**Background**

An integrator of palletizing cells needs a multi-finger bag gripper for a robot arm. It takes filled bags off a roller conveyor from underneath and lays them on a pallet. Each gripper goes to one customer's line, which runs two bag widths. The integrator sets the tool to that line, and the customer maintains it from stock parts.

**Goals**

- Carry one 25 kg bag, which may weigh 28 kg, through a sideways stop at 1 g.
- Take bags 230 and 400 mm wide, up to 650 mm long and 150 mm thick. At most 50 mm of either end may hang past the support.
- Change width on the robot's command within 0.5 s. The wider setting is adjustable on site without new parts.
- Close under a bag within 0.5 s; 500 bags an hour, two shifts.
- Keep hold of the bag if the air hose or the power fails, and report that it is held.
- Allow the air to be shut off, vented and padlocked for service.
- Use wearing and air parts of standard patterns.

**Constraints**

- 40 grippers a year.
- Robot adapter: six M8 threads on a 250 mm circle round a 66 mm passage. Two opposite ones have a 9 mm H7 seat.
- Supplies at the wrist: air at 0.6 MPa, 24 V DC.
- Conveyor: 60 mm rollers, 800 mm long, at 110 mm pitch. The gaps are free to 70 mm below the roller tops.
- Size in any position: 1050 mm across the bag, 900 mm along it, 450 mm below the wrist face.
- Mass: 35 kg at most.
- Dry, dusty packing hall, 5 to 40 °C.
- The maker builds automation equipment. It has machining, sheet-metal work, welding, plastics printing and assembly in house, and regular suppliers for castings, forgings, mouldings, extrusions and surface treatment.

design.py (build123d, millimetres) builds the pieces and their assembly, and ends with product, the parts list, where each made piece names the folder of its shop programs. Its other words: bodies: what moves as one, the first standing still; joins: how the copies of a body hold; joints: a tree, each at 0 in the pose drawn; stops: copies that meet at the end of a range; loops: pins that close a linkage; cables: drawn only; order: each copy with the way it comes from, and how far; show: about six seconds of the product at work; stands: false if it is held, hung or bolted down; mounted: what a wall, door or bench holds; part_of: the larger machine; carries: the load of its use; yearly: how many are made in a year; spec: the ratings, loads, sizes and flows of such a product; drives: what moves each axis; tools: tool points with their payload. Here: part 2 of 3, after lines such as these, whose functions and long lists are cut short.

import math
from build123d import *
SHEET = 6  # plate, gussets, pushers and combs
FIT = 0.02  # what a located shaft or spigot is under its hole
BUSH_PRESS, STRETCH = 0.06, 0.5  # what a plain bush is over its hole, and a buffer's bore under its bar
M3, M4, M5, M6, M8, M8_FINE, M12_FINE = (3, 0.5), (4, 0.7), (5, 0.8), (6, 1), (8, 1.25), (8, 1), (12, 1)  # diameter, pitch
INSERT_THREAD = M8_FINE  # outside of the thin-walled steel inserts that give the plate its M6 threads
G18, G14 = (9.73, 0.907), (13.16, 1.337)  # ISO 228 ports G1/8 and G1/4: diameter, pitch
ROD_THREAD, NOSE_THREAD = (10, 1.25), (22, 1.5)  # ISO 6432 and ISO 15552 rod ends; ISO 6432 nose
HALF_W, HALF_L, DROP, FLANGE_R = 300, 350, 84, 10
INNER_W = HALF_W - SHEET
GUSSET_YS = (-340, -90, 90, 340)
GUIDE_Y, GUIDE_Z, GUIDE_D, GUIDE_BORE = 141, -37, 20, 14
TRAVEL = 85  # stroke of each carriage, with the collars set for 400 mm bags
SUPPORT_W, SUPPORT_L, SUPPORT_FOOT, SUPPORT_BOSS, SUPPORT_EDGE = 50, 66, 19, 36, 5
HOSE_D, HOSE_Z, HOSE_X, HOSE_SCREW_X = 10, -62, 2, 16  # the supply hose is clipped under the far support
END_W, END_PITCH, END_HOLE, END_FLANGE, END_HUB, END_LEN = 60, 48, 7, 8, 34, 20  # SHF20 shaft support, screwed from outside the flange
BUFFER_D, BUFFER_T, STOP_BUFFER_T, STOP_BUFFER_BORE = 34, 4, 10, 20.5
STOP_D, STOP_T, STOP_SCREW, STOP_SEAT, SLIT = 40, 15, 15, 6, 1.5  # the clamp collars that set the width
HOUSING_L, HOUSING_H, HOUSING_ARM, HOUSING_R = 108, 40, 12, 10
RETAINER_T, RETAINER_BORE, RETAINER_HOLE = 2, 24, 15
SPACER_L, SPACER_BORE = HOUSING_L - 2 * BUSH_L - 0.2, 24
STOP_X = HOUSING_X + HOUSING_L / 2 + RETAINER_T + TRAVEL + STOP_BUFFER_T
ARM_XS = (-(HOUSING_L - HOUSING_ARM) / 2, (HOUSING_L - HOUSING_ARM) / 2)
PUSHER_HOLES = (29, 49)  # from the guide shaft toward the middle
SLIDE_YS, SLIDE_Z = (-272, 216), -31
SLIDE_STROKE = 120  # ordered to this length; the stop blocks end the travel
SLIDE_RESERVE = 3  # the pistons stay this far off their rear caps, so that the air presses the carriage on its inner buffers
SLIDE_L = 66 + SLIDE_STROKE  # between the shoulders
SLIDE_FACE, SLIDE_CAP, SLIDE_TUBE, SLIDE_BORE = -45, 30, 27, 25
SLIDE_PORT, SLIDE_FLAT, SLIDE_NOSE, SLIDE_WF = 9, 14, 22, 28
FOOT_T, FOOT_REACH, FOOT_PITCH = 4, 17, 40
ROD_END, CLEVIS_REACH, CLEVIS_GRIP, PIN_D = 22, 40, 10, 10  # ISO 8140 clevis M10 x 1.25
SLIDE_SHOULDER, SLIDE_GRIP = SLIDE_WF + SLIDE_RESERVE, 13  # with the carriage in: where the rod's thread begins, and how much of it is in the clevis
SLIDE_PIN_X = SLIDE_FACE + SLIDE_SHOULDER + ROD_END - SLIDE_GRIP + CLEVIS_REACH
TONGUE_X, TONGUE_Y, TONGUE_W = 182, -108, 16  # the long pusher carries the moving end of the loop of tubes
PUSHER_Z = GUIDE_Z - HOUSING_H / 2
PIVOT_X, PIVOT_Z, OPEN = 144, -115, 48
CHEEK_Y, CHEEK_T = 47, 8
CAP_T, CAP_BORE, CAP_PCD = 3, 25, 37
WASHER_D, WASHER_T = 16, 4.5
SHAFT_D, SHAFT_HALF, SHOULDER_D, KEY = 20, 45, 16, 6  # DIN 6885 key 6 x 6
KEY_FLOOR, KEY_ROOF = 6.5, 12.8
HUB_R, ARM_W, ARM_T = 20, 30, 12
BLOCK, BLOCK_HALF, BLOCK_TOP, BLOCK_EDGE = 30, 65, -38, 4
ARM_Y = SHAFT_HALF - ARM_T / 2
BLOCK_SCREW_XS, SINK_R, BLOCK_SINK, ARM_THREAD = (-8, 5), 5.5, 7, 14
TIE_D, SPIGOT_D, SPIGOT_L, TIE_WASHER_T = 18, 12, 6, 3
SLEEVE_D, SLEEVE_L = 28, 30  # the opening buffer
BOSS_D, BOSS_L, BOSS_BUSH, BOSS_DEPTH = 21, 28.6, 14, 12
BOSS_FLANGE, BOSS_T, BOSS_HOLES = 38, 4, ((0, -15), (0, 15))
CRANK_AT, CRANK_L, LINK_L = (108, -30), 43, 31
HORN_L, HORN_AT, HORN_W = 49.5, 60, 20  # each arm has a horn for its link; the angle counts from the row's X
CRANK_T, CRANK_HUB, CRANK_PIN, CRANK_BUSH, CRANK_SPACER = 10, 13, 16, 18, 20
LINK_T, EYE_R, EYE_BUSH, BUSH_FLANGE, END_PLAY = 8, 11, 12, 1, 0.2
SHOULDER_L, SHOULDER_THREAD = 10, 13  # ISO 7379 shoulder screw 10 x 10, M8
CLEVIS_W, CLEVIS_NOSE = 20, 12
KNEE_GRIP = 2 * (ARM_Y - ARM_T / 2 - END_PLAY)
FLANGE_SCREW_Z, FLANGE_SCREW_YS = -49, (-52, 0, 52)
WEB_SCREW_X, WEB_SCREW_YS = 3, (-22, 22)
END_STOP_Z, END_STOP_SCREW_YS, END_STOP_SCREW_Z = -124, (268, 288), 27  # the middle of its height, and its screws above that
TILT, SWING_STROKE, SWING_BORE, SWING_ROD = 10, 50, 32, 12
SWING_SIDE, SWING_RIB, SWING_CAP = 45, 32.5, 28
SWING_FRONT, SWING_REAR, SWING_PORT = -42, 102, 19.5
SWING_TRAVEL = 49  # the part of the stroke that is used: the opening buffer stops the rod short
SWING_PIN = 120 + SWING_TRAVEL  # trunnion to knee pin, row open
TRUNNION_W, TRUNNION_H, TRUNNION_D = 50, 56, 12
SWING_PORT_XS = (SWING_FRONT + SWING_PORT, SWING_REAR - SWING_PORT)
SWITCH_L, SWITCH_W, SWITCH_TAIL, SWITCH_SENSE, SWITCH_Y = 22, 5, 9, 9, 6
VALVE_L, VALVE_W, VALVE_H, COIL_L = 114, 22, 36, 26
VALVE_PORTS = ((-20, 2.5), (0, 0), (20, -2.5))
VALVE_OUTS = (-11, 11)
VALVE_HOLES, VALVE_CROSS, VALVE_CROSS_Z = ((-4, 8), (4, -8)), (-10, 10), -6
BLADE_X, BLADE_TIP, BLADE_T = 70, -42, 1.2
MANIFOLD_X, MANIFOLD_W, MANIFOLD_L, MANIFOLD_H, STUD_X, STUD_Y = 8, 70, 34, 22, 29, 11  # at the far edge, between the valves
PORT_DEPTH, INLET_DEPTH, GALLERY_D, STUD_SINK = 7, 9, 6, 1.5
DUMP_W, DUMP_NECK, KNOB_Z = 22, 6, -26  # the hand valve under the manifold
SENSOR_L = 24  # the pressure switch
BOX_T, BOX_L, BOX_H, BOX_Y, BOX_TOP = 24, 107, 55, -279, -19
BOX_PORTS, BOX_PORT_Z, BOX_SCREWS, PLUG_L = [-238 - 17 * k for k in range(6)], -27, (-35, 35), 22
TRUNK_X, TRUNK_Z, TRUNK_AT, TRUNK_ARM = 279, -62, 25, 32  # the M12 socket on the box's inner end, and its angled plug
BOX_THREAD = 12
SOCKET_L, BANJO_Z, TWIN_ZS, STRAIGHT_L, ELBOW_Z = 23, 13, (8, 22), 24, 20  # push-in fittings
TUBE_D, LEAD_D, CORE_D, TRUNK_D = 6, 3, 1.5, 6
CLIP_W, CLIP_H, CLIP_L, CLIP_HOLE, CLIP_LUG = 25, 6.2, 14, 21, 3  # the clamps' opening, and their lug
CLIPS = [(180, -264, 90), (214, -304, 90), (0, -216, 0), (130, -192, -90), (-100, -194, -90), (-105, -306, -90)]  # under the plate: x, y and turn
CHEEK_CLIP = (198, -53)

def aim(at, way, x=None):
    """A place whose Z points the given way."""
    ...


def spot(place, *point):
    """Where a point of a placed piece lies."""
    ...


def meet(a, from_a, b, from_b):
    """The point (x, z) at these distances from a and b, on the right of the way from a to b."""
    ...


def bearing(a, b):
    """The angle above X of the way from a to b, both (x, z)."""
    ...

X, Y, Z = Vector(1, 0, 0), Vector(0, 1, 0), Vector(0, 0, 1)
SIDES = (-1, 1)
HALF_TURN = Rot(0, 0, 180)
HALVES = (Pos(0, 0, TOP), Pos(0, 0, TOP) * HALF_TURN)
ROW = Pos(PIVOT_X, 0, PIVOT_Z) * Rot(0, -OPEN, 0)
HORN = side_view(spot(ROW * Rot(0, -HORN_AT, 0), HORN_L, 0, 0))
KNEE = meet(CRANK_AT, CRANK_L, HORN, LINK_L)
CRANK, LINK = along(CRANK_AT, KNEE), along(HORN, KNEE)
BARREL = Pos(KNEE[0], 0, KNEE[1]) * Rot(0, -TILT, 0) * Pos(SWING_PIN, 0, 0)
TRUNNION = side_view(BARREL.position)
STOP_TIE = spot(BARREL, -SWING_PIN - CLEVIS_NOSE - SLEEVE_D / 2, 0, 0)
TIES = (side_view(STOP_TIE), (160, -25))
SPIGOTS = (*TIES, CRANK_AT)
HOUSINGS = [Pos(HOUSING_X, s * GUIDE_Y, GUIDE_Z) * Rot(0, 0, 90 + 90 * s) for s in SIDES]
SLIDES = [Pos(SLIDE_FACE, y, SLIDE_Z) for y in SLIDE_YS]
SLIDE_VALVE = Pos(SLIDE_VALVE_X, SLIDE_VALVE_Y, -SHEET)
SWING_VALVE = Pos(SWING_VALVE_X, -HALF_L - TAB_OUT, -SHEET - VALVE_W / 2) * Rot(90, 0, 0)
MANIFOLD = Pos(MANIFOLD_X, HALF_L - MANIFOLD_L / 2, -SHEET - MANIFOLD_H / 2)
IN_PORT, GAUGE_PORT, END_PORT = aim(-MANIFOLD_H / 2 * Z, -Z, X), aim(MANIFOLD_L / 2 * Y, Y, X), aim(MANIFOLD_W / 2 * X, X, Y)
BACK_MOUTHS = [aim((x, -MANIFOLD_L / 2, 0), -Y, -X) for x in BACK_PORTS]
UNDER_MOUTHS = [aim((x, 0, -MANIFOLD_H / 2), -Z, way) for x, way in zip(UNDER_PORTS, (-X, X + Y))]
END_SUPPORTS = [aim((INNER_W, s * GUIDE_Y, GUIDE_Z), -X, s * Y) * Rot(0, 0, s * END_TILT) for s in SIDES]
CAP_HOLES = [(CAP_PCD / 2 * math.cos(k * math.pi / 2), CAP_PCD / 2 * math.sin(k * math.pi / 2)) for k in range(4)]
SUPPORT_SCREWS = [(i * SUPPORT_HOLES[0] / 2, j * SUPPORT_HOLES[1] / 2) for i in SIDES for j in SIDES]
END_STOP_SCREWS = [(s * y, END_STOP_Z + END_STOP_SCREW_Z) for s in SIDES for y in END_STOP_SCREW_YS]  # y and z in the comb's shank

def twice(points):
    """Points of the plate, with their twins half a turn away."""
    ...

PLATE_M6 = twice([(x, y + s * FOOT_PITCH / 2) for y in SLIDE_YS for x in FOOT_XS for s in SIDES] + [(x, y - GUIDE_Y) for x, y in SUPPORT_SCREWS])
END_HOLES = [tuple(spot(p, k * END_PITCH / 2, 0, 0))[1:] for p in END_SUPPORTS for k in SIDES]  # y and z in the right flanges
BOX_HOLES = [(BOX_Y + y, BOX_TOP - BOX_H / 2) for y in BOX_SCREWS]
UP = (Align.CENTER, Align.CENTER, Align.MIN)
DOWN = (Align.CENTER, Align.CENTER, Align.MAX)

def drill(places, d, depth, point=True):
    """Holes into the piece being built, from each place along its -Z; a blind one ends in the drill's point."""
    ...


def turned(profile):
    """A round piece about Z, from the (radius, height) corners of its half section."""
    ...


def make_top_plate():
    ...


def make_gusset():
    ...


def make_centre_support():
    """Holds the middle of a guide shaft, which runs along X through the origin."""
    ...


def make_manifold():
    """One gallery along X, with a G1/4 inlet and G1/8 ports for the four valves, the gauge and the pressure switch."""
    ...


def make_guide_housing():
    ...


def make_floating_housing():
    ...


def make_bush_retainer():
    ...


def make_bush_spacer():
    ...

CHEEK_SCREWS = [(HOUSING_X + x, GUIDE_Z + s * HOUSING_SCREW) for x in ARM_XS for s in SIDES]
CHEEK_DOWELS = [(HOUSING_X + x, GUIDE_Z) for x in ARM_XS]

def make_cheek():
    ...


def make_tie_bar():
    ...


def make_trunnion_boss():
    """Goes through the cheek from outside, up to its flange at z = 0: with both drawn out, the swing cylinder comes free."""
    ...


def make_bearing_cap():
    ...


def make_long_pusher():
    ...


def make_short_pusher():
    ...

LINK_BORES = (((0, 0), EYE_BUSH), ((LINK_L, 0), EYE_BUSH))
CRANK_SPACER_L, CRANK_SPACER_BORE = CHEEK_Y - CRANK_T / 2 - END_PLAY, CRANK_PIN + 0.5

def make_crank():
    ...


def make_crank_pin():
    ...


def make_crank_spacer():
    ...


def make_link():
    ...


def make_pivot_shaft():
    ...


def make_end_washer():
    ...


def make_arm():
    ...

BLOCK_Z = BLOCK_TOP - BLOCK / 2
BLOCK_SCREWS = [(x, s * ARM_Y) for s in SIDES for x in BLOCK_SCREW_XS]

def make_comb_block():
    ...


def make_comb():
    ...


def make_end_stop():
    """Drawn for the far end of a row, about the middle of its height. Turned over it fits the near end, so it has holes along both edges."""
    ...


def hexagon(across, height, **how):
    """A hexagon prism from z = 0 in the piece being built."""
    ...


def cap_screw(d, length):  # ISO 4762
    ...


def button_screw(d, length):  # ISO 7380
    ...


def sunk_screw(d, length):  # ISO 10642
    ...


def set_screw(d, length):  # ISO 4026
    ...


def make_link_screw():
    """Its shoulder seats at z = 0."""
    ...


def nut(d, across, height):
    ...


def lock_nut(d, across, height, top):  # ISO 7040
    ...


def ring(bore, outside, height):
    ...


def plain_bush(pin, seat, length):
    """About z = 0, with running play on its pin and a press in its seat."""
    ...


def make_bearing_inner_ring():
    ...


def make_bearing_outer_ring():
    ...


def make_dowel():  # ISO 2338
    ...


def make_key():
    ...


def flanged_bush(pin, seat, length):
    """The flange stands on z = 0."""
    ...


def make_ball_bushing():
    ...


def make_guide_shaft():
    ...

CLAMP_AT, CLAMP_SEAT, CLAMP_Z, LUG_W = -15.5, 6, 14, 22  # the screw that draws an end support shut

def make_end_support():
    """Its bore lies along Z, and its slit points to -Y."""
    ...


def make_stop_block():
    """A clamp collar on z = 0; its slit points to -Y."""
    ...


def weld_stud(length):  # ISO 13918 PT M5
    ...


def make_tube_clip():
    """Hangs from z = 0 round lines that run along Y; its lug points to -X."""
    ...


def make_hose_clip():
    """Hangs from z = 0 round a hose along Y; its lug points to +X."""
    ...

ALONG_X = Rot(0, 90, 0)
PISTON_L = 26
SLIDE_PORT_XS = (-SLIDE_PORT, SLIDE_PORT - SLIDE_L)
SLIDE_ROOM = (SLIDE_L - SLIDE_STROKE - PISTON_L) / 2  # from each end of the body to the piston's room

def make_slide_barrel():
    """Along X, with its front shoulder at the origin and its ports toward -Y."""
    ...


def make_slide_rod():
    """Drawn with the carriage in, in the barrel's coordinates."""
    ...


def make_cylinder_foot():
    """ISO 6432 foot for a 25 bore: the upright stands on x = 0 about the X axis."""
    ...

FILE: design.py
def make_clevis():
    """Its thread opens at z = 0, and its pin lies along Y."""
    with BuildPart() as clevis:
        Cylinder(9, 16, align=UP)
        with Locations((0, 0, 16)):
            Box(CLEVIS_W, CLEVIS_W, CLEVIS_REACH + CLEVIS_NOSE - 16, align=UP)
        chamfer(clevis.edges().filter_by(Axis.Y).group_by(Axis.Z)[-1], 4)
        with Locations((0, 0, CLEVIS_REACH - 20)):
            Box(CLEVIS_W, CRANK_T + 0.3, CLEVIS_REACH, align=UP, mode=Mode.SUBTRACT)
        drill([(0, 0, 20)], ROD_THREAD[0], 20, False)
        drill([aim((0, CLEVIS_W / 2, CLEVIS_REACH), Y)], PIN_D + 0.04, CLEVIS_W, False)
    return clevis.part


def grooved_pin(grip):
    """The head bears at z = 0; the groove takes a DIN 6799 clip 8."""
    r, groove, end = PIN_D / 2, -grip - 0.2, -grip - 4
    return turned([(0, 2.5), (6.5, 2.5), (7, 2), (7, 0), (r, 0), (r, groove), (4, groove), (4, groove - 1.05), (r, groove - 1.05), (r, end + 1), (r - 1, end), (0, end)])


def make_pin_clip():  # DIN 6799
    with BuildPart() as clip:
        add(ring(8, 16, 1))
        Box(10, 6.6, 1, align=(Align.MIN, Align.CENTER, Align.MIN), mode=Mode.SUBTRACT)
    return clip.part


def swing_section(belly, pad):
    """The ribbed profile of the swing cylinder, with flats above and below."""
    with BuildSketch() as section:
        Circle(belly)
        Rectangle(SWING_RIB, pad)
        with GridLocations(SWING_RIB, SWING_RIB, 2, 2):
            Circle((SWING_SIDE - SWING_RIB) / 2)
    return Plane.YZ * section.sketch


SWING_ROOM = (SWING_FRONT + SWING_CAP - 8, SWING_FRONT + SWING_CAP - 8 + SWING_STROKE + 54)
SWING_SHOULDER = CLEVIS_REACH - CLEVIS_GRIP + ROD_END - SWING_PIN


def make_swing_barrel():
    with BuildPart() as barrel:
        extrude(Pos(SWING_FRONT, 0, 0) * swing_section(20.5, SWING_SIDE - 1), amount=SWING_REAR - SWING_FRONT, dir=X)
        for x in (SWING_FRONT, SWING_REAR - SWING_CAP):
            extrude(Pos(x, 0, 0) * swing_section(21.5, SWING_SIDE), amount=SWING_CAP, dir=X)
        with Locations(aim(SWING_REAR * X, X)):
            Cylinder(15, 4, align=UP)
        with Locations(aim(SWING_FRONT * X, -X)):
            Cylinder(15, 18, align=UP)
        with BuildSketch(Plane.YZ):  # the trunnion frame
            RectangleRounded(TRUNNION_W, TRUNNION_H, 6)
        extrude(amount=12.5, both=True)
        drill([aim((0, s * SWING_RIB / 2, k * TRUNNION_H / 2), k * Z) for s in SIDES for k in SIDES], 8, 2.5, False)  # its clamp screws
        with Locations(*[((SWING_FRONT + SWING_REAR) / 2, s * SWITCH_Y, k * (SWING_SIDE - 1 - SWITCH_W) / 2) for s in SIDES for k in SIDES]):  # switch slots, on under the frame
            Box(SWING_REAR - SWING_FRONT - 2 * SWING_CAP, SWITCH_W, SWITCH_W, mode=Mode.SUBTRACT)
        Cylinder(TRUNNION_D / 2, TRUNNION_W + 2 * TRUNNION_D - 1, rotation=(90, 0, 0))
        drill([aim(SWING_ROOM[1] * X, X)], SWING_BORE, SWING_ROOM[1] - SWING_ROOM[0], False)
        drill([aim(SWING_ROOM[0] * X, X)], SWING_ROD + 0.06, 50, False)
        drill([(x, 0, SWING_SIDE / 2) for x in SWING_PORT_XS], G18[0], 6, False)
        drill([(x, 0, SWING_SIDE / 2) for x in SWING_PORT_XS], 4, 12, False)
        drill([aim((x, s * SWING_RIB / 2, k * SWING_RIB / 2), way) for x, way in ((SWING_FRONT, -X), (SWING_REAR, X)) for s in SIDES for k in SIDES], 6, 12, False)
    return barrel.part


def make_swing_rod():
    """Drawn with the row open, in the barrel's coordinates."""
    end, face, r = SWING_SHOULDER - ROD_END, SWING_ROOM[0] + SWING_STROKE - SWING_TRAVEL, SWING_BORE / 2 - 0.05
    back = SWING_ROOM[1] - SWING_TRAVEL
    with BuildPart() as rod:
        add(ALONG_X * turned([(0, end), (4, end), (5, end + 1), (5, SWING_SHOULDER), (SWING_ROD / 2, SWING_SHOULDER), (SWING_ROD / 2, face), (r, face), (r, back), (0, back)]))
    return rod.part


def make_slot_switch():
    """It lies flush in its slot, but for the tail with its screw and lead."""
    with BuildPart() as switch:
        Box(SWITCH_L, SWITCH_W, SWITCH_W, align=(Align.MIN, Align.CENTER, Align.MAX))
        with Locations((SWITCH_L - SWITCH_W / 2, 0, 0)):
            Box(SWITCH_W, SWITCH_W, SWITCH_TAIL, align=DOWN)
        drill([aim((SWITCH_L - SWITCH_W / 2, 0, -SWITCH_TAIL), -Z)], 2, 1.5, False)
    return switch.part


def make_band_switch():
    """Its band lies round the X axis, and the switch on the +Y side."""
    with BuildPart() as switch:
        add(ALONG_X * Pos(0, 0, -4) * ring(SLIDE_TUBE, SLIDE_TUBE + 1.2, 8))
        with Locations((0, SLIDE_TUBE / 2 + 0.1, 0)):
            Box(SWITCH_L, 7, 7, align=(Align.CENTER, Align.MIN, Align.CENTER))
    return switch.part


# ---------------------------------------------------------------- valves, fittings and boxes

def valve(grille, cross_sink):
    """5/2 valve with two coils. Ports 3, 1 and 5 lie at z = 0, the supply in the middle with a push-in cartridge; ports 2 and 4 look down."""
    with BuildPart() as piece:
        Box(VALVE_L, VALVE_W, VALVE_H, align=DOWN)
        for s in SIDES:
            with Locations((s * (VALVE_L / 2 + 4), 0, -8)):  # pilot
                Box(8, VALVE_W - 2, 24, align=DOWN)
            with Locations((s * (VALVE_L / 2 + 4 + COIL_L / 2), 0, -8)):  # coil
                Box(COIL_L - 8, VALVE_W - 2, 27, align=DOWN)
            with Locations(aim((s * (VALVE_L / 2 + COIL_L), 0, -20), s * X)):  # coil nut
                Cylinder(8, 4, align=UP)
                Cylinder(5, 5, align=UP)
                with PolarLocations(8.4, 6):  # its grip
                    Cylinder(1.4, 4, align=UP, mode=Mode.SUBTRACT)
            with Locations(aim((s * (VALVE_L / 2 + 4), 0, -32), -Z, X)):  # manual override, a sunk slotted button
                Cylinder(2.8, 0.6, align=DOWN, mode=Mode.SUBTRACT)
                Box(0.8, 4.4, 1.6, align=DOWN, mode=Mode.SUBTRACT)
            with Locations(*[(s * BLADE_X + k * 2.3, 0, BLADE_TIP) for k in SIDES]):
                Box(BLADE_T, 6, 8, align=UP)
            for k, length in enumerate(grille):  # the pilot's exhaust
                with Locations((s * 37.5, (k - 2 - s) * 2.6, 0)):
                    Box(length, 1.3, 2, mode=Mode.SUBTRACT)
            with Locations(*[(s * 29, k * VALVE_W / 2, 0) for k in SIDES]):  # seams of the end caps
                Box(0.4, 0.6, VALVE_H, align=DOWN, mode=Mode.SUBTRACT)
        with BuildSketch():  # the gasket groove round the three ports
            SlotOverall(57, 17.5)
            SlotOverall(55.6, 16.1, mode=Mode.SUBTRACT)
        extrude(amount=-0.6, mode=Mode.SUBTRACT)
        drill(VALVE_PORTS[::2], 9, 6, False)
        drill(VALVE_PORTS[1:2], 9, 1, False)
        drill(VALVE_PORTS[1:2], TUBE_D + 0.1, 14, False)
        drill([aim((x, 0, -VALVE_H), -Z) for x in VALVE_OUTS], G18[0], PORT_DEPTH, False)
        with Locations(*[aim((x, y, -VALVE_H), -Z) for x, y in VALVE_HOLES]):
            CounterBoreHole(1.6, 3.2, 6)
        cross = [aim((x, -VALVE_W / 2, VALVE_CROSS_Z), -Y) for x in VALVE_CROSS]
        drill(cross, 3.2, VALVE_W, False)
        if cross_sink:
            drill(cross, 5.7, cross_sink, False)
    return piece.part


def make_slide_valve():
    return valve((), 0)  # the plate covers this face, so its pilots vent into the main exhausts


def make_swing_valve():
    return valve((7, 10, 13, 10, 7), 3)


def make_coil_plug():
    with BuildPart() as plug:
        with Locations((0, 1.5, 0)):
            Box(7.4, 11, 6, align=UP)
        with Locations(*[(k * 2.3, 0, 0.5) for k in SIDES]):
            Box(BLADE_T - 0.04, 6, 6, align=UP, mode=Mode.SUBTRACT)  # the contacts grip the blades
    return plug.part


def push_in(height):
    """A 6 mm push-in socket along X on the fitting being built, and its passage to the Z axis."""
    add(Pos(0, 0, height) * ALONG_X * turned([(0, 0), (4.5, 0), (4.5, 7), (6.2, 8), (6.2, SOCKET_L - 3), (4.5, SOCKET_L - 3), (4.5, SOCKET_L - 1.5), (6, SOCKET_L - 1.5), (6, SOCKET_L), (0, SOCKET_L)]))
    drill([aim((SOCKET_L, 0, height), X)], TUBE_D + 0.1, 13, False)
    drill([aim((SOCKET_L, 0, height), X)], 4, SOCKET_L, False)


def banjo(heights, top):
    """A swivel body on a hollow G1/8 screw, which seats at z = 0. The screw holds a one-way throttle, set by the slotted needle in its ribbed head."""
    ribs = [(r, top - z) for z in (4.5, 3) for r, z in ((6.2, z), (5.7, z), (5.7, z - 0.6), (6.2, z - 0.6))]
    with BuildPart() as fitting:
        add(turned([(0, -5.5), (G18[0] / 2, -5.5), (G18[0] / 2, 0), (6.7, 0), (6.7, top - 5.5), (6.2, top - 5.5), *ribs, (6.2, top - 1), (5, top), (3.2, top), (3.2, top - 2), (2.4, top - 2), (2.4, top), (0, top)]))
        for height in heights:
            push_in(height)
        drill([aim(-5.5 * Z, -Z)], 5, heights[-1] + 7.5, False)
        with Locations((0, 0, top)):
            Box(5, 0.8, 1.2, align=DOWN, mode=Mode.SUBTRACT)
    return fitting.part


def make_flow_control():
    return banjo([BANJO_Z], 25)


def make_twin_banjo():
    return banjo(TWIN_ZS, 34)


def make_elbow():
    with BuildPart() as elbow:
        add(turned([(0, -5.5), (G18[0] / 2, -5.5), (G18[0] / 2, 0), (6, 0), (6, 11), (4.5, 12), (4.5, ELBOW_Z + 3), (3, ELBOW_Z + 4.5), (0, ELBOW_Z + 4.5)]))
        hexagon(12, 5)
        push_in(ELBOW_Z)
        drill([aim(-5.5 * Z, -Z)], 5, ELBOW_Z + 7.5, False)
    return elbow.part


def straight(thread, tube, stub):
    r = tube / 2 + 3.2
    with BuildPart() as fitting:
        add(turned([(tube / 2 - 1, -stub), (thread / 2, -stub), (thread / 2, 0), (r, 0), (r, STRAIGHT_L - 5), (r - 1.5, STRAIGHT_L - 5), (r - 1.5, STRAIGHT_L - 2), (r, STRAIGHT_L - 2), (r, STRAIGHT_L), (0, STRAIGHT_L), (0, 0), (tube / 2 - 1, 0)]))
        hexagon(tube + 7, 7)
        drill([(0, 0, STRAIGHT_L)], tube + 0.1, 14, False)
        drill([(0, 0, STRAIGHT_L)], tube - 2, STRAIGHT_L, False)
    return fitting.part


def make_straight_fitting():
    return straight(G18[0], TUBE_D, 5.5)


def make_inlet_fitting():
    return straight(G14[0], HOSE_D, 6.5)


DUMP_DROP = -HOSE_Z - SHEET - MANIFOLD_H
DUMP_INLET = aim((0, -DUMP_W / 2, -DUMP_DROP), -Y, X)


def make_dump_valve():
    """Hangs from z = 0 by its outlet."""
    knob = aim((0, DUMP_W / 2, KNOB_Z), Y, X)
    with BuildPart() as piece:
        Cylinder(G14[0] / 2, 6.5, align=UP)
        hexagon(17, -DUMP_NECK)
        with Locations((0, 0, -DUMP_NECK)):
            Box(DUMP_W, DUMP_W, DUMP_DROP + DUMP_W / 2 - DUMP_NECK, align=DOWN)
        with Locations(knob):
            Cylinder(10, 6, align=UP)
            Box(5, 26, 18, align=UP)
        drill([knob * aim((2.5, -7, 12), X)], 6, 5, False)  # for a padlock
        drill([(0, 0, 6.5)], 7, DUMP_DROP + 10, False)
        drill([DUMP_INLET], G14[0], PORT_DEPTH, False)
        drill([DUMP_INLET], 6, DUMP_W / 2, False)
        with Locations(*[(x, 0, -DUMP_DROP - DUMP_W / 2) for x in (-4, 0, 4)]):  # silenced exhaust
            Box(1.6, 14, 3, mode=Mode.SUBTRACT)
    return piece.part


def make_pressure_gauge():
    with BuildPart() as gauge:
        add(turned([(0, -5.5), (G18[0] / 2, -5.5), (G18[0] / 2, 0), (5.5, 0), (5.5, 5), (11.5, 5), (11.5, 15), (10, 15), (10, 14), (0, 14)]))
        hexagon(12, 4)
    return gauge.part


def make_pressure_switch():
    """Its leads leave along X."""
    with BuildPart() as switch:
        add(turned([(0, -5.5), (G18[0] / 2, -5.5), (G18[0] / 2, 0), (6, 0), (6, SENSOR_L - 1), (5, SENSOR_L), (0, SENSOR_L)]))
        hexagon(13, 6)
        with Locations(aim((0, 0, SENSOR_L - 4), X)):
            Cylinder(2.5, 10, align=UP)
    return switch.part


def make_gallery_plug():  # DIN 906
    with BuildPart() as plug:
        Cylinder(G18[0] / 2, 6, align=DOWN)
        hexagon(5, -4, mode=Mode.SUBTRACT)
    return plug.part


TRUNK_SOCKET = aim((TRUNK_X - INNER_W, BOX_L / 2, TRUNK_Z - BOX_TOP), Y, Z)


def make_distribution_box():
    """Its back lies on x = 0 and its top on z = 0."""
    with BuildPart() as box:
        Box(BOX_T, BOX_L, BOX_H, align=(Align.MAX, Align.CENTER, Align.MAX))
        fillet(box.edges().filter_by(Axis.X), 2)
        with Locations(TRUNK_SOCKET):
            Cylinder(M12_FINE[0] / 2, 9, align=UP)
        drill([TRUNK_SOCKET * Pos(0, 0, 9)], 8, 6, False)
        with Locations((-BOX_T, 5 - BOX_L / 2, 0)):  # seam of the end cover
            Box(1, 0.6, BOX_H, align=DOWN, mode=Mode.SUBTRACT)
        drill([aim((-BOX_T, y - BOX_Y, BOX_PORT_Z - BOX_TOP), -X) for y in BOX_PORTS], 8, 7, False)
        with Locations(*[aim((-BOX_T, y - BOX_Y, 10 - BOX_H), -X, Y) for y in BOX_PORTS]):  # signal lamps
            Box(3, 6, 0.6, align=UP)
        with Locations(aim((6 - BOX_T, -BOX_L / 2, 6 - BOX_H), -Y)):  # cover screw
            Cylinder(3.5, 1, align=UP)
        drill([aim((0, y, -BOX_H / 2), X) for y in BOX_SCREWS], 5, BOX_THREAD, False)
    return box.part


def make_lead_plug():
    return turned([(0, -6), (4, -6), (4, 0), (4.7, 0), (4.7, 8), (4, 8), (4, PLUG_L - 4), (3.5, PLUG_L), (0, PLUG_L)])


def make_port_cap():
    return turned([(0, -6), (4, -6), (4, 0), (5.5, 0), (5.5, 4), (0, 4)])


def make_trunk_plug():
    """Its nut goes over the socket that stands on z = 0, and its cable leaves along X."""
    with BuildPart() as plug:
        add(turned([(6, 1), (7.5, 1), (7.5, 13), (6.5, 13), (6.5, TRUNK_AT + 6), (0, TRUNK_AT + 6), (0, 9), (6, 9)]))
        add(Pos(0, 0, TRUNK_AT) * ALONG_X * turned([(0, 0), (5.5, 0), (5.5, TRUNK_ARM - 12), (4, TRUNK_ARM), (0, TRUNK_ARM)]))
    return plug.part


# ---------------------------------------------------------------- where the copies go

def across(y, points):
    """Places on both sides of a carriage, at these x and z, looking outward."""
    return [aim((x, s * y, z), s * Y, X) for s in SIDES for x, z in points]


def both(piece, places):
    """Copies at these places, and again half a turn away."""
    return [half * place * piece for half in HALVES for place in places]


CHEEK_OUT = CHEEK_Y + CHEEK_T
PIVOT = [(PIVOT_X, PIVOT_Z)]
GUIDE = Pos(0, -GUIDE_Y, GUIDE_Z)
STOPS = [aim((STOP_X, s * GUIDE_Y, GUIDE_Z), X, -Z) for s in SIDES]
FEET = [Pos(x, y, SLIDE_Z) * Rot(0, 0, turn) for y in SLIDE_YS for x, turn in ((SLIDE_FACE, 0), (SLIDE_FACE - SLIDE_L, 180))]
SLIDE_CLEVISES = [slide * aim((SLIDE_PIN_X - SLIDE_FACE - CLEVIS_REACH) * X, X, -Z) for slide in SLIDES]
SWING_CLEVIS = BARREL * aim((CLEVIS_REACH - SWING_PIN) * X, -X, Z)
PINS = [c * aim((0, -grip / 2, CLEVIS_REACH), -Y, X) for c, grip in zip((*SLIDE_CLEVISES, SWING_CLEVIS), (CLEVIS_W, CLEVIS_W, KNEE_GRIP))]
PIN_CLIPS = [pin * Pos(0, 0, -grip - 1.22) * HALF_TURN for pin, grip in zip(PINS, (CLEVIS_W, CLEVIS_W, KNEE_GRIP))]
RETAINERS = [h * aim(s * HOUSING_L / 2 * X, s * X, s * Y) * Rot(0, 0, 45 - 45 * s) for h in HOUSINGS for s in SIDES]
FLAT_IN_ROW = Rot(90, 0, 0)  # arms and crank are drawn lying flat
LINKS = [LINK * aim(s * (KNEE_GRIP / 2 - BUSH_FLANGE - LINK_T / 2) * Y, s * Y, X) for s in SIDES]
INNER_SLIDE = HALF_TURN * SLIDES[1]  # the inner cylinder of the near end
FLOW_CONTROLS = [BARREL * aim((x, 0, SWING_SIDE / 2), Z, -Y) for x in SWING_PORT_XS]
FLOW_CONTROLS += [INNER_SLIDE * aim((x, -SLIDE_FLAT, 0), -Y, X) * Rot(0, 0, turn) for x, turn in zip(SLIDE_PORT_XS, (18, 0))]
TWINS = [SLIDES[0] * aim((x, -SLIDE_FLAT, 0), -Y, way) for x, way in zip(SLIDE_PORT_XS, (-Z, X))]
STRAIGHTS = [SLIDE_VALVE * aim((VALVE_OUTS[0], 0, -VALVE_H), -Z, X)] + [SWING_VALVE * aim((x, 0, -VALVE_H), -Z, X) for x in VALVE_OUTS]
VALVE_ELBOW = SLIDE_VALVE * aim((VALVE_OUTS[1], 0, -VALVE_H), -Z, X)
DUMP = MANIFOLD * Pos(0, 0, -MANIFOLD_H / 2)
INLET = DUMP * DUMP_INLET
SENSOR, *NEAR_OUTLETS = [MANIFOLD * p for p in BACK_MOUTHS]
FAR_OUTLETS = [MANIFOLD * p for p in UNDER_MOUTHS]
MANIFOLD_STUDS = [MANIFOLD * Pos(s * STUD_X, STUD_Y, MANIFOLD_H / 2) for s in SIDES]
HOSE_CLIP = Pos(HOSE_X, GUIDE_Y, GUIDE_Z - SUPPORT_BOSS / 2)
BOX = Pos(INNER_W, BOX_Y, BOX_TOP)
PUSHER_CLIP = Pos(TONGUE_X - CLIP_HOLE - CLIP_L / 2, TONGUE_Y, PUSHER_Z - SHEET) * HALF_TURN
TUBE_CLIPS = [Pos(x, y, -SHEET) * Rot(0, 0, turn) for x, y, turn in CLIPS] + [PUSHER_CLIP, aim((CHEEK_CLIP[0], -CHEEK_OUT, CHEEK_CLIP[1]), Y, -Z)]
COIL_PLUGS = [place * Pos(s * BLADE_X, 0, BLADE_TIP - 0.5) for place in (SLIDE_VALVE, SWING_VALVE) for s in SIDES]
BOX_MOUTHS = [aim((INNER_W - BOX_T, y, BOX_PORT_Z), -X, Y) for y in BOX_PORTS]
LEAD_PLUGS = [BOX_MOUTHS[k] for k in (1, 2, 4, 5)]
SWITCH_XS = [(sum(SWING_ROOM) + SWING_STROKE) / 2 - back - SWITCH_SENSE for back in (SWING_TRAVEL, 0)]  # each switch senses the piston's middle: open, and locked
BAND_XS = [SLIDE_ROOM + SLIDE_RESERVE + PISTON_L / 2 - SLIDE_L + out for out in (TRAVEL, 0)]
SLOT_SWITCHES = [BARREL * Pos(x, s * SWITCH_Y, SWITCH_W - (SWING_SIDE - 1) / 2) for x, s in zip(SWITCH_XS, SIDES)]
BAND_SWITCHES = [INNER_SLIDE * Pos(x, 0, 0) for x in BAND_XS]

if __name__ == "__main__":
    assembly = Compound(children=[
        HALVES[0] * make_top_plate(),  # Top plate-1
        *both(make_gusset(), [aim((0, y + SHEET / 2, 0), -Y, X) for y in GUSSET_YS]),  # Gusset
        *[HALVES[0] * Pos(x, y, -SHEET) * insert for insert in [ring(M6[0], INSERT_THREAD[0], SHEET)] for x, y in PLATE_M6],  # Thread insert
        *both(make_centre_support(), [GUIDE]),  # Centre support
        *both(cap_screw(6, 25), [GUIDE * aim((x, y, -SHEET - GUIDE_Z - SUPPORT_FOOT), -Z) for x, y in SUPPORT_SCREWS]),  # Support screw
        *both(set_screw(6, 8), [GUIDE * aim(-(8 + (GUIDE_D - FIT) / 2) * Z, -Z)]),  # Shaft set screw
        *both(make_guide_shaft(), [GUIDE * ALONG_X]),  # Guide shaft
        *both(make_end_support(), END_SUPPORTS),  # End support
        *both(button_screw(6, 16), [aim((HALF_W, y, z), X) for y, z in END_HOLES]),  # End support screw
        *both(cap_screw(5, 16), [p * aim((CLAMP_SEAT, CLAMP_AT, CLAMP_Z), X) for p in END_SUPPORTS]),  # Clamp screw
        *both(make_stop_block(), STOPS),  # Stop block
        *both(cap_screw(6, 16), [p * aim((STOP_SEAT, -STOP_SCREW, STOP_T / 2), X) for p in STOPS]),  # Stop screw
        *both(ring(GUIDE_D - STRETCH, BUFFER_D, BUFFER_T), [aim((SUPPORT_W / 2, s * GUIDE_Y, GUIDE_Z), X) for s in SIDES]),  # Slide buffer
        *both(ring(STOP_BUFFER_BORE, BUFFER_D, STOP_BUFFER_T), [p * Pos(0, 0, -STOP_BUFFER_T) for p in STOPS]),  # Stop buffer
        *both(make_slide_barrel(), SLIDES),  # Slide barrel
        *both(make_slide_rod(), SLIDES),  # Slide rod
        *both(make_cylinder_foot(), FEET),  # Cylinder foot
        *both(nut(NOSE_THREAD[0], 27, 7), [foot * aim(FOOT_T * X, X, Y) * Rot(0, 0, 30) for foot in FEET]),  # Nose nut
        *both(cap_screw(6, 10), [foot * aim((FOOT_REACH, s * FOOT_PITCH / 2, -SHEET - SLIDE_Z - FOOT_T), -Z) for foot in FEET for s in SIDES]),  # Foot screw
        *both(make_clevis(), [*SLIDE_CLEVISES, SWING_CLEVIS]),  # Clevis
        *both(nut(ROD_THREAD[0], 16, 5), [c * Pos(0, 0, -5) * Rot(0, 0, 30) for c in (*SLIDE_CLEVISES, SWING_CLEVIS)]),  # Rod nut
        *both(grooved_pin(CLEVIS_W), PINS[:2]),  # Clevis pin
        *both(grooved_pin(KNEE_GRIP), PINS[2:]),  # Knee pin
        *both(make_pin_clip(), PIN_CLIPS),  # Pin clip
        *both(make_long_pusher(), [Pos(0, 0, PUSHER_Z)]),  # Long pusher
        *both(make_short_pusher(), [Pos(0, 0, PUSHER_Z)]),  # Short pusher
        *both(cap_screw(6, 18), [h * aim((x, y, -HOUSING_H / 2 - SHEET), -Z) for h in HOUSINGS for x in ARM_XS for y in PUSHER_HOLES]),  # Pusher screw
        *both(make_guide_housing(), HOUSINGS[:1]),  # Guide housing
        *both(make_floating_housing(), HOUSINGS[1:]),  # Floating housing
        *both(make_ball_bushing(), [h * aim(s * HOUSING_L / 2 * X, -s * X) for h in HOUSINGS for s in SIDES]),  # Ball bushing
        *both(make_bush_spacer(), [h * aim(-SPACER_L / 2 * X, X) for h in HOUSINGS]),  # Bush spacer
        *both(make_bush_retainer(), RETAINERS),  # Bush retainer
        *both(button_screw(4, 10), [r * Pos(x, y, RETAINER_T) for r in RETAINERS for x, y in twice([(RETAINER_HOLE, RETAINER_HOLE)])]),  # Retainer screw
        *both(make_cheek(), [aim((0, y, 0), -Y, X) for y in (-CHEEK_Y, CHEEK_OUT)]),  # Cheek
        *both(make_dowel(), across(CHEEK_Y, CHEEK_DOWELS)),  # Housing dowel
        *both(cap_screw(6, 20), [p * Rot(180, 0, 0) for p in across(CHEEK_Y, CHEEK_SCREWS)]),  # Housing screw
        *both(make_tie_bar(), [aim((x, 0, z), Y) for x, z in TIES]),  # Tie bar
        *both(ring(TIE_D - STRETCH, SLEEVE_D, SLEEVE_L), [aim(STOP_TIE - SLEEVE_L / 2 * Y, Y)]),  # Opening buffer
        *both(make_trunnion_boss(), across(CHEEK_OUT, [TRUNNION])),  # Trunnion boss
        *both(flanged_bush(TRUNNION_D, BOSS_BUSH, 12), [p * aim(-BOSS_L * Z, -Z) for p in across(CHEEK_OUT, [TRUNNION])]),  # Trunnion bush
        *both(button_screw(4, 10), [p * Pos(x, y, BOSS_T) for p in across(CHEEK_OUT, [TRUNNION]) for x, y in BOSS_HOLES]),  # Boss screw
        *both(ring(6.4, 17, TIE_WASHER_T), across(CHEEK_OUT, SPIGOTS)),  # Tie washer
        *both(cap_screw(6, 18), across(CHEEK_OUT + TIE_WASHER_T, SPIGOTS)),  # Tie screw
        *both(make_crank_pin(), [CRANK * FLAT_IN_ROW]),  # Crank pin
        *both(make_crank_spacer(), across(CHEEK_Y - CRANK_SPACER_L - 0.1, [CRANK_AT])),  # Crank spacer
        *both(make_crank(), [CRANK * FLAT_IN_ROW]),  # Crank
        *both(plain_bush(CRANK_PIN, CRANK_BUSH, CRANK_T), [CRANK * FLAT_IN_ROW]),  # Crank bush
        *both(plain_bush(PIN_D, EYE_BUSH, CRANK_T), [CRANK * Pos(CRANK_L, 0, 0) * FLAT_IN_ROW]),  # Knee bush
        *both(make_link(), LINKS),  # Link
        *both(flanged_bush(PIN_D, EYE_BUSH, LINK_T + BUSH_FLANGE), [p * Pos(*at, LINK_T / 2) for p in LINKS for at, _ in LINK_BORES]),  # Link bush
        *both(make_link_screw(), [p * Rot(180, 0, 0) for p in across(ARM_Y - ARM_T / 2, [HORN])]),  # Link screw
        *both(make_bearing_outer_ring(), across(CHEEK_Y, PIVOT)),  # Bearing outer ring
        *both(make_bearing_inner_ring(), across(CHEEK_Y, PIVOT)),  # Bearing inner ring
        *both(make_bearing_cap(), across(CHEEK_OUT, PIVOT)),  # Bearing cap

        *both(sunk_screw(3, 10), [p * Pos(x, y, CAP_T - 0.04) for p in across(CHEEK_OUT, PIVOT) for x, y in CAP_HOLES]),  # Cap screw
        *both(make_pivot_shaft(), [ROW * FLAT_IN_ROW]),  # Pivot shaft
        *both(make_end_washer(), across(CHEEK_OUT, PIVOT)),  # End washer
        *both(sunk_screw(6, 16), across(CHEEK_OUT + WASHER_T - 0.03, PIVOT)),  # Shaft screw
        *both(make_key(), [ROW * Pos(KEY_FLOOR + KEY / 2, 0, 0)]),  # Key
        *both(make_arm(), [ROW * Pos(0, s * ARM_Y, 0) * FLAT_IN_ROW for s in SIDES]),  # Arm
        *both(set_screw(5, 8), [ROW * aim((KEY_FLOOR + KEY + 8, s * ARM_Y, 0), X) for s in SIDES]),  # Hub set screw
        *both(make_comb_block(), [ROW * Pos(0, 0, BLOCK_Z)]),  # Comb block
        *both(cap_screw(6, 35), [ROW * aim((x, y, BLOCK_TOP - BLOCK + BLOCK_SINK), -Z) for x, y in BLOCK_SCREWS]),  # Block screw
        *both(make_comb(), [ROW]),  # Comb
        *both(sunk_screw(6, 20), [ROW * aim((BLOCK / 2 + SHEET - 0.03, y, FLANGE_SCREW_Z), X) for y in FLANGE_SCREW_YS]),  # Flange screw
        *both(cap_screw(6, 20), [ROW * aim((WEB_SCREW_X, y, BLOCK_TOP - BLOCK - SHEET), -Z) for y in WEB_SCREW_YS]),  # Web screw
        *both(make_end_stop(), [ROW * Pos(0, 0, END_STOP_Z) * Rot(turn, 0, 0) for turn in (0, 180)]),  # End stop
        *both(sunk_screw(5, 20), [ROW * aim((0.04 - BLOCK / 2, y, z), -X) for y, z in END_STOP_SCREWS]),  # End stop screw
        *both(lock_nut(5, 8, 4.7, 6.2), [ROW * aim((2 * SHEET - BLOCK / 2, y, z), X) for y, z in END_STOP_SCREWS]),  # End stop nut
        *both(make_swing_barrel(), [BARREL]),  # Swing barrel
        *both(make_swing_rod(), [BARREL]),  # Swing rod
        *both(make_flow_control(), FLOW_CONTROLS),  # Flow control
        *both(make_slot_switch(), SLOT_SWITCHES),  # Swing switch
        *both(make_band_switch(), BAND_SWITCHES),  # Slide switch
        *both(make_slide_valve(), [SLIDE_VALVE]),  # Slide valve
        *both(cap_screw(3, 35), [SLIDE_VALVE * aim((x, y, 6 - VALVE_H), -Z) for x, y in VALVE_HOLES]),  # Slide valve screw
        *both(make_swing_valve(), [SWING_VALVE]),  # Swing valve
        *both(cap_screw(3, 25), [SWING_VALVE * aim((x, 3 - VALVE_W / 2, VALVE_CROSS_Z), -Y) for x in VALVE_CROSS]),  # Swing valve screw
        *both(make_coil_plug(), COIL_PLUGS),  # Coil plug
        *both(make_twin_banjo(), TWINS),  # Twin banjo
        *both(make_straight_fitting(), STRAIGHTS),  # Straight fitting
        *both(make_elbow(), [VALVE_ELBOW]),  # Elbow
        HALVES[0] * MANIFOLD * make_manifold(),  # Manifold-1
        *[HALVES[0] * p * make_straight_fitting() for p in NEAR_OUTLETS],  # Straight fitting
        *[HALVES[0] * p * make_elbow() for p in FAR_OUTLETS],  # Elbow
        HALVES[0] * DUMP * make_dump_valve(),  # Dump valve-1
        HALVES[0] * INLET * make_inlet_fitting(),  # Inlet fitting-1
        HALVES[0] * MANIFOLD * GAUGE_PORT * make_pressure_gauge(),  # Pressure gauge-1
        HALVES[0] * SENSOR * make_pressure_switch(),  # Pressure switch-1
        HALVES[0] * MANIFOLD * END_PORT * make_gallery_plug(),  # Gallery plug-1
        *[HALVES[0] * p * weld_stud(30) for p in MANIFOLD_STUDS],  # Weld stud
        *[HALVES[0] * p * aim(-MANIFOLD_H * Z, -Z, Y) * lock_nut(5, 8, 4.7, 6.2) for p in MANIFOLD_STUDS],  # Manifold nut
        HALVES[0] * HOSE_CLIP * make_hose_clip(),  # Hose clip-1
        HALVES[0] * HOSE_CLIP * aim((HOSE_SCREW_X - HOSE_X, 0, -2), -Z) * cap_screw(6, 8),  # Hose clip screw-1
        *both(make_distribution_box(), [BOX]),  # Distribution box
        *both(sunk_screw(5, 16), [aim((HALF_W - 0.04, y, z), X) for y, z in BOX_HOLES]),  # Box screw
        *both(make_trunk_plug(), [BOX * TRUNK_SOCKET]),  # Trunk plug
        *both(make_lead_plug(), LEAD_PLUGS),  # Lead plug
        HALVES[1] * BOX_MOUTHS[3] * make_lead_plug(),  # Lead plug-9
        *both(make_port_cap(), BOX_MOUTHS[:1]),  # Port cap
        HALVES[0] * BOX_MOUTHS[3] * make_port_cap(),  # Port cap-3
        *both(make_tube_clip(), TUBE_CLIPS),  # Tube clip
        *both(weld_stud(10), [p * Pos(-CLIP_HOLE, 0, 0) for p in TUBE_CLIPS]),  # Clip stud
        *both(lock_nut(5, 8, 4.7, 6.2), [p * aim((-CLIP_HOLE, 0, -CLIP_LUG), -Z, Y) for p in TUBE_CLIPS]),  # Clip nut
    ])


# ---------------------------------------------------------------- the product

HANDS = ("right", "left")
ALU, ANODISED, STEEL, NICKEL = "aluminium", "#9a9c9c anodised aluminium", "zinc steel", "nickel"


def made(name, material, finish):
    return {name: {"folder": name.lower().replace(" ", "_"), "material": material, "finish": finish}}


def thread(male, size, place, length):
    """A thread of a bought part, from a place along its -Z."""
    return {"male": male, "d": size[0], "pitch": size[1], "from": list(place.position), "to": list(spot(place, 0, 0, -length))}


def unit(name, material, finish, grams, *threads, **more):
    return {"bought": name, "material": material, "finish": finish, "grams": grams, **({"threads": list(threads)} if threads else {}), **more}


SLIDE_UNIT = f"pneumatic round cylinder, bore {SLIDE_BORE}, stroke {SLIDE_STROKE}, ISO 6432 nose and rod end, magnetic piston"
SWING_UNIT = "pneumatic cylinder ISO 15552, bore 32, stroke 50, cushioned, magnetic piston, centre trunnion"
VALVE_UNIT = "5/2 double-solenoid valve G1/8 with 6 mm push-in supply and manual overrides, 24 V 2.5 W"
STOP_UNIT = "stopper clamp collar 20 x 40 x 15 with bonded polyurethane buffer 20.5 x 34 x 10"
LINED = "PTFE-lined bronze"
FITTING_THREAD = thread(True, G18, Pos(), 5.5)
VALVE_THREADS = [thread(False, G18, aim((x, 0, -VALVE_H), -Z), PORT_DEPTH) for x in VALVE_OUTS]

PIECES = {
    **made("Top plate", "aluminium 5052-H32", "#5a6670 anodised aluminium"),
    **made("Gusset", "aluminium 5052-H32", ANODISED),
    **made("Centre support", "aluminium 6061-T6", ANODISED),
    **made("Manifold", "aluminium 6061-T6", ANODISED),
    **made("Guide housing", "aluminium 6061-T6", ANODISED),
    **made("Floating housing", "aluminium 6061-T6", ANODISED),
    **made("Bush retainer", "aluminium 5052-H32", ANODISED),
    **made("Bush spacer", "acetal (POM)", "white plastic"),
    **made("Cheek", "aluminium 6061-T6", ANODISED),
    **made("Tie bar", "aluminium 6061-T6", ANODISED),
    **made("Trunnion boss", "aluminium 6061-T6", ANODISED),
    **made("Bearing cap", "aluminium 6061-T6", ANODISED),
    **made("Long pusher", "aluminium 5052-H32", ANODISED),
    **made("Short pusher", "aluminium 5052-H32", ANODISED),
    **made("Crank", "aluminium 6061-T6", ANODISED),
    **made("Crank pin", "stainless steel 303", "stainless steel"),
    **made("Crank spacer", "acetal (POM)", "white plastic"),
    **made("Link", "aluminium 6061-T6", ANODISED),
    **made("Pivot shaft", "steel C45", "blackened steel"),
    **made("End washer", "stainless steel 303", "stainless steel"),
    **made("Arm", "aluminium 6061-T6", ANODISED),
    **made("Comb block", "aluminium 6061-T6", ANODISED),
    **made("Comb", "aluminium 5052-H32", "#5a6268 anodised aluminium"),
    **made("End stop", "aluminium 5052-H32", ANODISED),
    **{name: {"bought": size, "finish": STEEL} for name, size in {  # screws without a lock nut get medium threadlocker, but for the stop screws; those in the plate's inserts 6 N m
        "Support screw": "ISO4762 M6x25", "Shaft set screw": "ISO4026 M6x8", "End support screw": "ISO7380 M6x16",
        "Clamp screw": "ISO4762 M5x16", "Stop screw": "ISO4762 M6x16", "Boss screw": "ISO7380 M4x10",
        "Foot screw": "ISO4762 M6x10", "Rod nut": "ISO4035 M10x1.25", "Pin clip": "DIN6799 8", "Pusher screw": "ISO4762 M6x18",
        "Retainer screw": "ISO7380 M4x10", "Housing dowel": "ISO2338 5x16", "Housing screw": "ISO4762 M6x20", "Tie screw": "ISO4762 M6x18",
        "Bearing outer ring": "BEARING 6001", "Bearing inner ring": "BEARING 6001", "Cap screw": "ISO10642 M3x10", "Shaft screw": "ISO10642 M6x16",
        "Hub set screw": "ISO4026 M5x8", "Block screw": "ISO4762 M6x35", "Flange screw": "ISO10642 M6x20", "Web screw": "ISO4762 M6x20",
        "Slide valve screw": "ISO4762 M3x35", "Swing valve screw": "ISO4762 M3x25", "Manifold nut": "ISO7040 M5", "Box screw": "ISO10642 M5x16",
        "Clip nut": "ISO7040 M5", "Hose clip screw": "ISO4762 M6x8",
        "End stop screw": "ISO10642 M5x20", "End stop nut": "ISO7040 M5"}.items()},
    "Thread insert": unit("thin-walled thread insert M6 in M8 x 1, 6 long, with locking coat", "stainless steel 304", "stainless steel", 1,
                          thread(True, INSERT_THREAD, Pos(0, 0, SHEET), SHEET), thread(False, M6, Pos(0, 0, SHEET), SHEET)),
    "Tie washer": unit("heavy washer DIN 7349 6.4 x 17 x 3", "steel", STEEL, 5),
    "Key": unit("key steel DIN 6880 6 x 6, 90 long", "steel C45", "steel", 25),
    "Guide shaft": unit("hollow linear shaft 20 h6 x 14 x 582, hardened, ground and chromed", "hardened shaft steel", "chrome", 730),
    "Ball bushing": unit("linear ball bushing LM20UU 20 x 32 x 42, sealed", "bearing steel 100Cr6", "steel", 87),
    "End support": unit("flanged shaft clamp SHF20, with tapped flange", "aluminium 6061-T6", ALU, 50, thread(False, M5, aim((-SLIT / 2, CLAMP_AT, CLAMP_Z), X), (LUG_W - SLIT) / 2),
                        *[thread(False, M6, Pos(s * END_PITCH / 2, 0, END_FLANGE), END_FLANGE) for s in SIDES]),
    "Stop block": unit(STOP_UNIT, ALU, ALU, 34, thread(False, M6, aim((-SLIT / 2, -STOP_SCREW, STOP_T / 2), X), 2 * STOP_SEAT)),
    "Stop buffer": unit(STOP_UNIT, "TPU", "#c9c6bc rubber", 7),
    "Slide buffer": unit("polyurethane buffer washer 19.5 x 34 x 4", "TPU", "grey rubber", 3),
    "Opening buffer": unit("polyurethane buffer sleeve 17.5 x 28 x 30", "TPU", "grey rubber", 13),
    "Trunnion bush": unit(f"flanged plain bearing 12 x 14 x 12, {LINED}", "phosphor bronze", "bronze", 5),
    "Crank bush": unit(f"plain bearing 16 x 18 x 10, {LINED}", "phosphor bronze", "bronze", 4),
    "Knee bush": unit(f"plain bearing 10 x 12 x 10, {LINED}", "phosphor bronze", "bronze", 3),
    "Link bush": unit(f"flanged plain bearing 10 x 12 x 9, {LINED}", "phosphor bronze", "bronze", 4),
    "Link screw": unit("shoulder screw ISO 7379 10 x 10, M8, hardened and ground", "alloy steel 42CrMo4", "blackened steel", 20, thread(True, M8, Pos(), SHOULDER_THREAD)),
    "Slide barrel": unit(SLIDE_UNIT, "stainless steel 304", "stainless steel", 230, thread(True, NOSE_THREAD, aim(SLIDE_NOSE * X, X), SLIDE_NOSE),
                         thread(True, NOSE_THREAD, aim(-(SLIDE_L + SLIDE_NOSE) * X, -X), SLIDE_NOSE),
                         *[thread(False, G18, aim((x, -SLIDE_FLAT, 0), -Y), PORT_DEPTH) for x in SLIDE_PORT_XS]),
    "Slide rod": unit(SLIDE_UNIT, "stainless steel 304", "chrome", 140, thread(True, ROD_THREAD, aim((SLIDE_SHOULDER + ROD_END) * X, X), ROD_END)),
    "Cylinder foot": unit("foot bracket for ISO 6432 cylinder, bore 25", "steel", STEEL, 75),
    "Nose nut": unit("cylinder nose nut M22 x 1.5", "steel", STEEL, 13, thread(False, NOSE_THREAD, Pos(0, 0, 7), 7)),
    "Clevis": unit("rod clevis ISO 8140 M10 x 1.25", "steel", STEEL, 72, thread(False, ROD_THREAD, Pos(0, 0, 20), 20)),
    "Clevis pin": unit("grooved clevis pin 10 x 24, hardened", "steel C45", STEEL, 17),
    "Knee pin": unit("grooved clevis pin 10 x 70, hardened", "steel C45", STEEL, 46),
    "Swing barrel": unit(SWING_UNIT, ALU, ALU, 560, *[thread(False, G18, Pos(x, 0, SWING_SIDE / 2), 6) for x in SWING_PORT_XS]),
    "Swing rod": unit(SWING_UNIT, "steel", "chrome", 170, thread(True, ROD_THREAD, aim((SWING_SHOULDER - ROD_END) * X, -X), ROD_END)),
    "Swing switch": unit("magnetic cylinder switch with slot clip, PNP, 24 V 10 mA", "PA6", "grey plastic", 2),
    "Slide switch": unit("magnetic cylinder switch with band clip, PNP, 24 V 10 mA", "PA6", "grey plastic", 10, flexible=True),  # only its band bends
    "Slide valve": unit(VALVE_UNIT + ", ducted pilot exhaust", ALU, ANODISED, 260, *VALVE_THREADS),
    "Swing valve": unit(VALVE_UNIT, ALU, ANODISED, 260, *VALVE_THREADS),
    "Coil plug": unit("keyed two-pole coil plug, 24 V 2 A", "PA6", "grey plastic", 2),
    "Flow control": unit("one-way flow control elbow G1/8, meter-out, 6 mm push-in", "brass", NICKEL, 24, FITTING_THREAD),
    "Twin banjo": unit("double banjo G1/8 on a one-way flow control screw, meter-out, 2 x 6 mm push-in", "brass", NICKEL, 36, FITTING_THREAD),
    "Elbow": unit("swivel elbow fitting G1/8, 6 mm push-in", "brass", NICKEL, 18, FITTING_THREAD),
    "Straight fitting": unit("straight fitting G1/8, 6 mm push-in", "brass", NICKEL, 13, FITTING_THREAD),
    "Inlet fitting": unit("non-return inlet fitting G1/4, 10 mm push-in", "brass", NICKEL, 26, thread(True, G14, Pos(), 6.5)),
    "Dump valve": unit("lockable 3/2 hand shut-off valve G1/4, which vents its outlet", ALU, ALU, 55, thread(True, G14, Pos(0, 0, 6.5), 6.5), thread(False, G14, DUMP_INLET, PORT_DEPTH)),
    "Pressure gauge": unit("pressure gauge 23, G1/8, 0 to 1 MPa", "brass", NICKEL, 18, FITTING_THREAD),
    "Pressure switch": unit("pressure switch G1/8, closes over 0.5 MPa, two flying leads, 24 V 0.5 A", "brass", NICKEL, 20, FITTING_THREAD),
    "Gallery plug": unit("sealing plug DIN 906 G1/8, coated thread", "brass", NICKEL, 3, thread(True, G18, Pos(), 6)),
    **{name: unit(f"weld stud ISO 13918 PT M5 x {length}, AlMg3", "aluminium 5052-H32", ALU, grams, thread(True, M5, Pos(0, 0, -1.5), length - 1.5))
       for name, length, grams in (("Weld stud", 30, 2), ("Clip stud", 10, 0.6))},
    "Distribution box": unit("sensor and valve distribution box, 6 x M8 four-pole, M12 trunk socket, 24 V 2 A, IP67", "PA6-GF30", "dark grey plastic", 150,
                             *[thread(False, M8_FINE, aim((-BOX_T, y - BOX_Y, BOX_PORT_Z - BOX_TOP), -X), 7) for y in BOX_PORTS],
                             *[thread(False, M5, aim((0, y, -BOX_H / 2), X), BOX_THREAD) for y in BOX_SCREWS], thread(True, M12_FINE, TRUNK_SOCKET * Pos(0, 0, 9), 9)),
    "Lead plug": unit("keyed four-pole M8 plug for two leads, 24 V 3 A", "PA6", "dark grey plastic", 5, thread(True, M8_FINE, Pos(), 6)),
    "Port cap": unit("sealing cap M8", "PA6", "dark grey plastic", 1, thread(True, M8_FINE, Pos(), 6)),
    "Trunk plug": unit("keyed twelve-pole angled M12 plug, 24 V 1.5 A", "PA6", "dark grey plastic", 15, thread(False, M12_FINE, Pos(0, 0, 9), 8)),
    "Tube clip": unit("flat cable clamp 25 x 6 with screw lug", "PA6", "grey plastic", 2),
    "Hose clip": unit("P-clip 10 with screw lug", "PA6", "grey plastic", 1),
}

PER_HALF = {
    "Gusset": 4, "Thread insert": len(PLATE_M6) // 2, "Support screw": 4, "End support": 2, "End support screw": 4, "Clamp screw": 2,
    "Stop block": 2, "Stop screw": 2, "Slide buffer": 2, "Stop buffer": 2, "Boss screw": 4,
    "Slide barrel": 2, "Slide rod": 2, "Cylinder foot": 4, "Nose nut": 4, "Foot screw": 8, "Clevis": 3, "Rod nut": 3, "Clevis pin": 2, "Pin clip": 3,
    "Pusher screw": 8, "Ball bushing": 4, "Bush spacer": 2, "Bush retainer": 4, "Retainer screw": 8, "Cheek": 2,
    "Housing dowel": 4, "Housing screw": 8, "Tie bar": 2, "Trunnion boss": 2, "Trunnion bush": 2, "Tie washer": 6, "Tie screw": 6,
    "Crank spacer": 2, "Link": 2, "Link bush": 4, "Link screw": 2,
    "Bearing outer ring": 2, "Bearing inner ring": 2, "Bearing cap": 2, "Cap screw": 8, "End washer": 2, "Shaft screw": 2, "Arm": 2,
    "Hub set screw": 2, "Block screw": 4, "Flange screw": 3, "Web screw": 2, "End stop": 2, "End stop screw": 4, "End stop nut": 4, "Flow control": 4, "Swing switch": 2, "Slide switch": 2,
    "Slide valve screw": 2, "Swing valve screw": 2, "Coil plug": 4, "Twin banjo": 2, "Straight fitting": 3, "Box screw": 2,
    "Lead plug": len(LEAD_PLUGS), "Tube clip": len(TUBE_CLIPS), "Clip stud": len(TUBE_CLIPS), "Clip nut": len(TUBE_CLIPS),
}
ON_PLATE, ON_PUSHER, ON_CHEEK = range(1, len(CLIPS) + 1), len(CLIPS) + 1, len(CLIPS) + 2  # the numbers of a half's tube clips


def copy(piece, half, *ks):
    """The names of a piece's copies on the right (half 0) or the left (half 1): all of them, or those numbered from 1."""
    per = PER_HALF.get(piece, 1)
    return [f"{piece}-{half * per + k}" for k in ks or range(1, per + 1)]


def one(piece, half, k=1):
    return copy(piece, half, k)[0]


def every(half, *pieces):
    return [name for piece in pieces for name in copy(piece, half)]


def world(half, point):
    return list(spot(HALVES[half], *point))


def heading(half, way):
    return list(spot(Rot(0, 0, 180 * half), *way))


def put(copies, half, way, travel, **more):
    return {"put": copies, "from": heading(half, way), "travel": travel, **more}


def put_along(copies, half, *moves):
    return {"put": copies, "path": [heading(half, move) for move in moves]}


def group(name, steps):
    return {"group": name, "steps": steps}


def axis(place, *way):
    """A direction of a placed piece."""
    return spot(place, *way) - place.position


def toggle(stroke):
    """How far row, crank, links (on the row) and barrel have turned about Y when the swing rod is drawn in so far."""
    knee = meet(CRANK_AT, CRANK_L, TRUNNION, SWING_PIN - stroke)
    end = meet(PIVOT[0], HORN_L, knee, LINK_L)
    row, crank, link, barrel = [(was - bearing(a, b) + 180) % 360 - 180 for a, b, was in (
        (PIVOT[0], end, OPEN + HORN_AT), (CRANK_AT, knee, bearing(CRANK_AT, KNEE)), (end, knee, bearing(HORN, KNEE)), (knee, TRUNNION, TILT))]
    return {"swing": row, "crank": crank, "link": link - row, "trunnion": barrel}


def sweep(joint):
    """A toggle joint's range over the rod's travel."""
    angles = [toggle(stroke)[joint] for stroke in range(SWING_TRAVEL + 1)]
    return [math.floor(round(10 * min(angles), 3)) / 10, math.ceil(round(10 * max(angles), 3)) / 10]


ROW_X, ROW_Z, BARREL_X, BARREL_Z = axis(ROW, 1, 0, 0), axis(ROW, 0, 0, 1), axis(BARREL, 1, 0, 0), axis(BARREL, 0, 0, 1)
HOUSING_NAMES = ("Guide housing", "Floating housing")
BAR = 0.6  # supply, N/mm2
SLIDE_FORCE = round(2 * BAR * math.pi / 4 * (SLIDE_BORE**2 - ROD_THREAD[0] ** 2))  # both cylinders, pulling in
SWING_FORCE = round(BAR * math.pi / 4 * (SWING_BORE**2 - SWING_ROD**2))  # closing: 19.6 N m at the row at the least, and rising steeply toward the lock
BAG = 28  # the heaviest 25 kg bag, shared by both rows
FOOT_MIDDLE = (-85, 0, -210)  # where it lies on a row
BAG_MOMENT = round(BAG / 2 * 9.81 * -FOOT_MIDDLE[0])  # N mm
STOP_MOMENT = BAG_MOMENT + round(BAG * 9.81 * 150)  # N mm on one row in a sideways stop at 1 g, with the bag's middle 150 under the pivot


def bodies(h):
    hand = HANDS[h]
    return {
        f"{hand} carriage": every(h, "Cheek", *HOUSING_NAMES, "Ball bushing", "Bush spacer", "Bush retainer", "Retainer screw", "Housing dowel", "Housing screw",
                                  "Tie bar", "Opening buffer", "Trunnion boss", "Trunnion bush", "Boss screw", "Tie washer", "Tie screw", "Crank pin", "Crank spacer",
                                  "Bearing outer ring", "Bearing cap", "Cap screw", "Long pusher", "Short pusher", "Pusher screw", "Slide rod", "Clevis pin")
        + [n for p in ("Clevis", "Rod nut", "Pin clip") for n in copy(p, h, 1, 2)] + [n for p in ("Tube clip", "Clip stud", "Clip nut") for n in copy(p, h, ON_PUSHER, ON_CHEEK)],
        f"{hand} row": every(h, "Comb", "End stop", "End stop screw", "End stop nut", "Comb block", "Block screw", "Flange screw", "Web screw", "Arm", "Link screw", "Key", "Hub set screw",
                             "Pivot shaft", "Bearing inner ring", "End washer", "Shaft screw"),
        f"{hand} barrel": every(h, "Swing barrel", "Swing switch") + copy("Flow control", h, 1, 2),
        f"{hand} rod": every(h, "Swing rod") + [one(p, h, 3) for p in ("Clevis", "Rod nut")],
        f"{hand} crank": every(h, "Crank", "Crank bush", "Knee bush"),
        f"{hand} links": every(h, "Link", "Link bush", "Knee pin") + copy("Pin clip", h, 3),  # side by side on the knee pin, they swing as one
    }
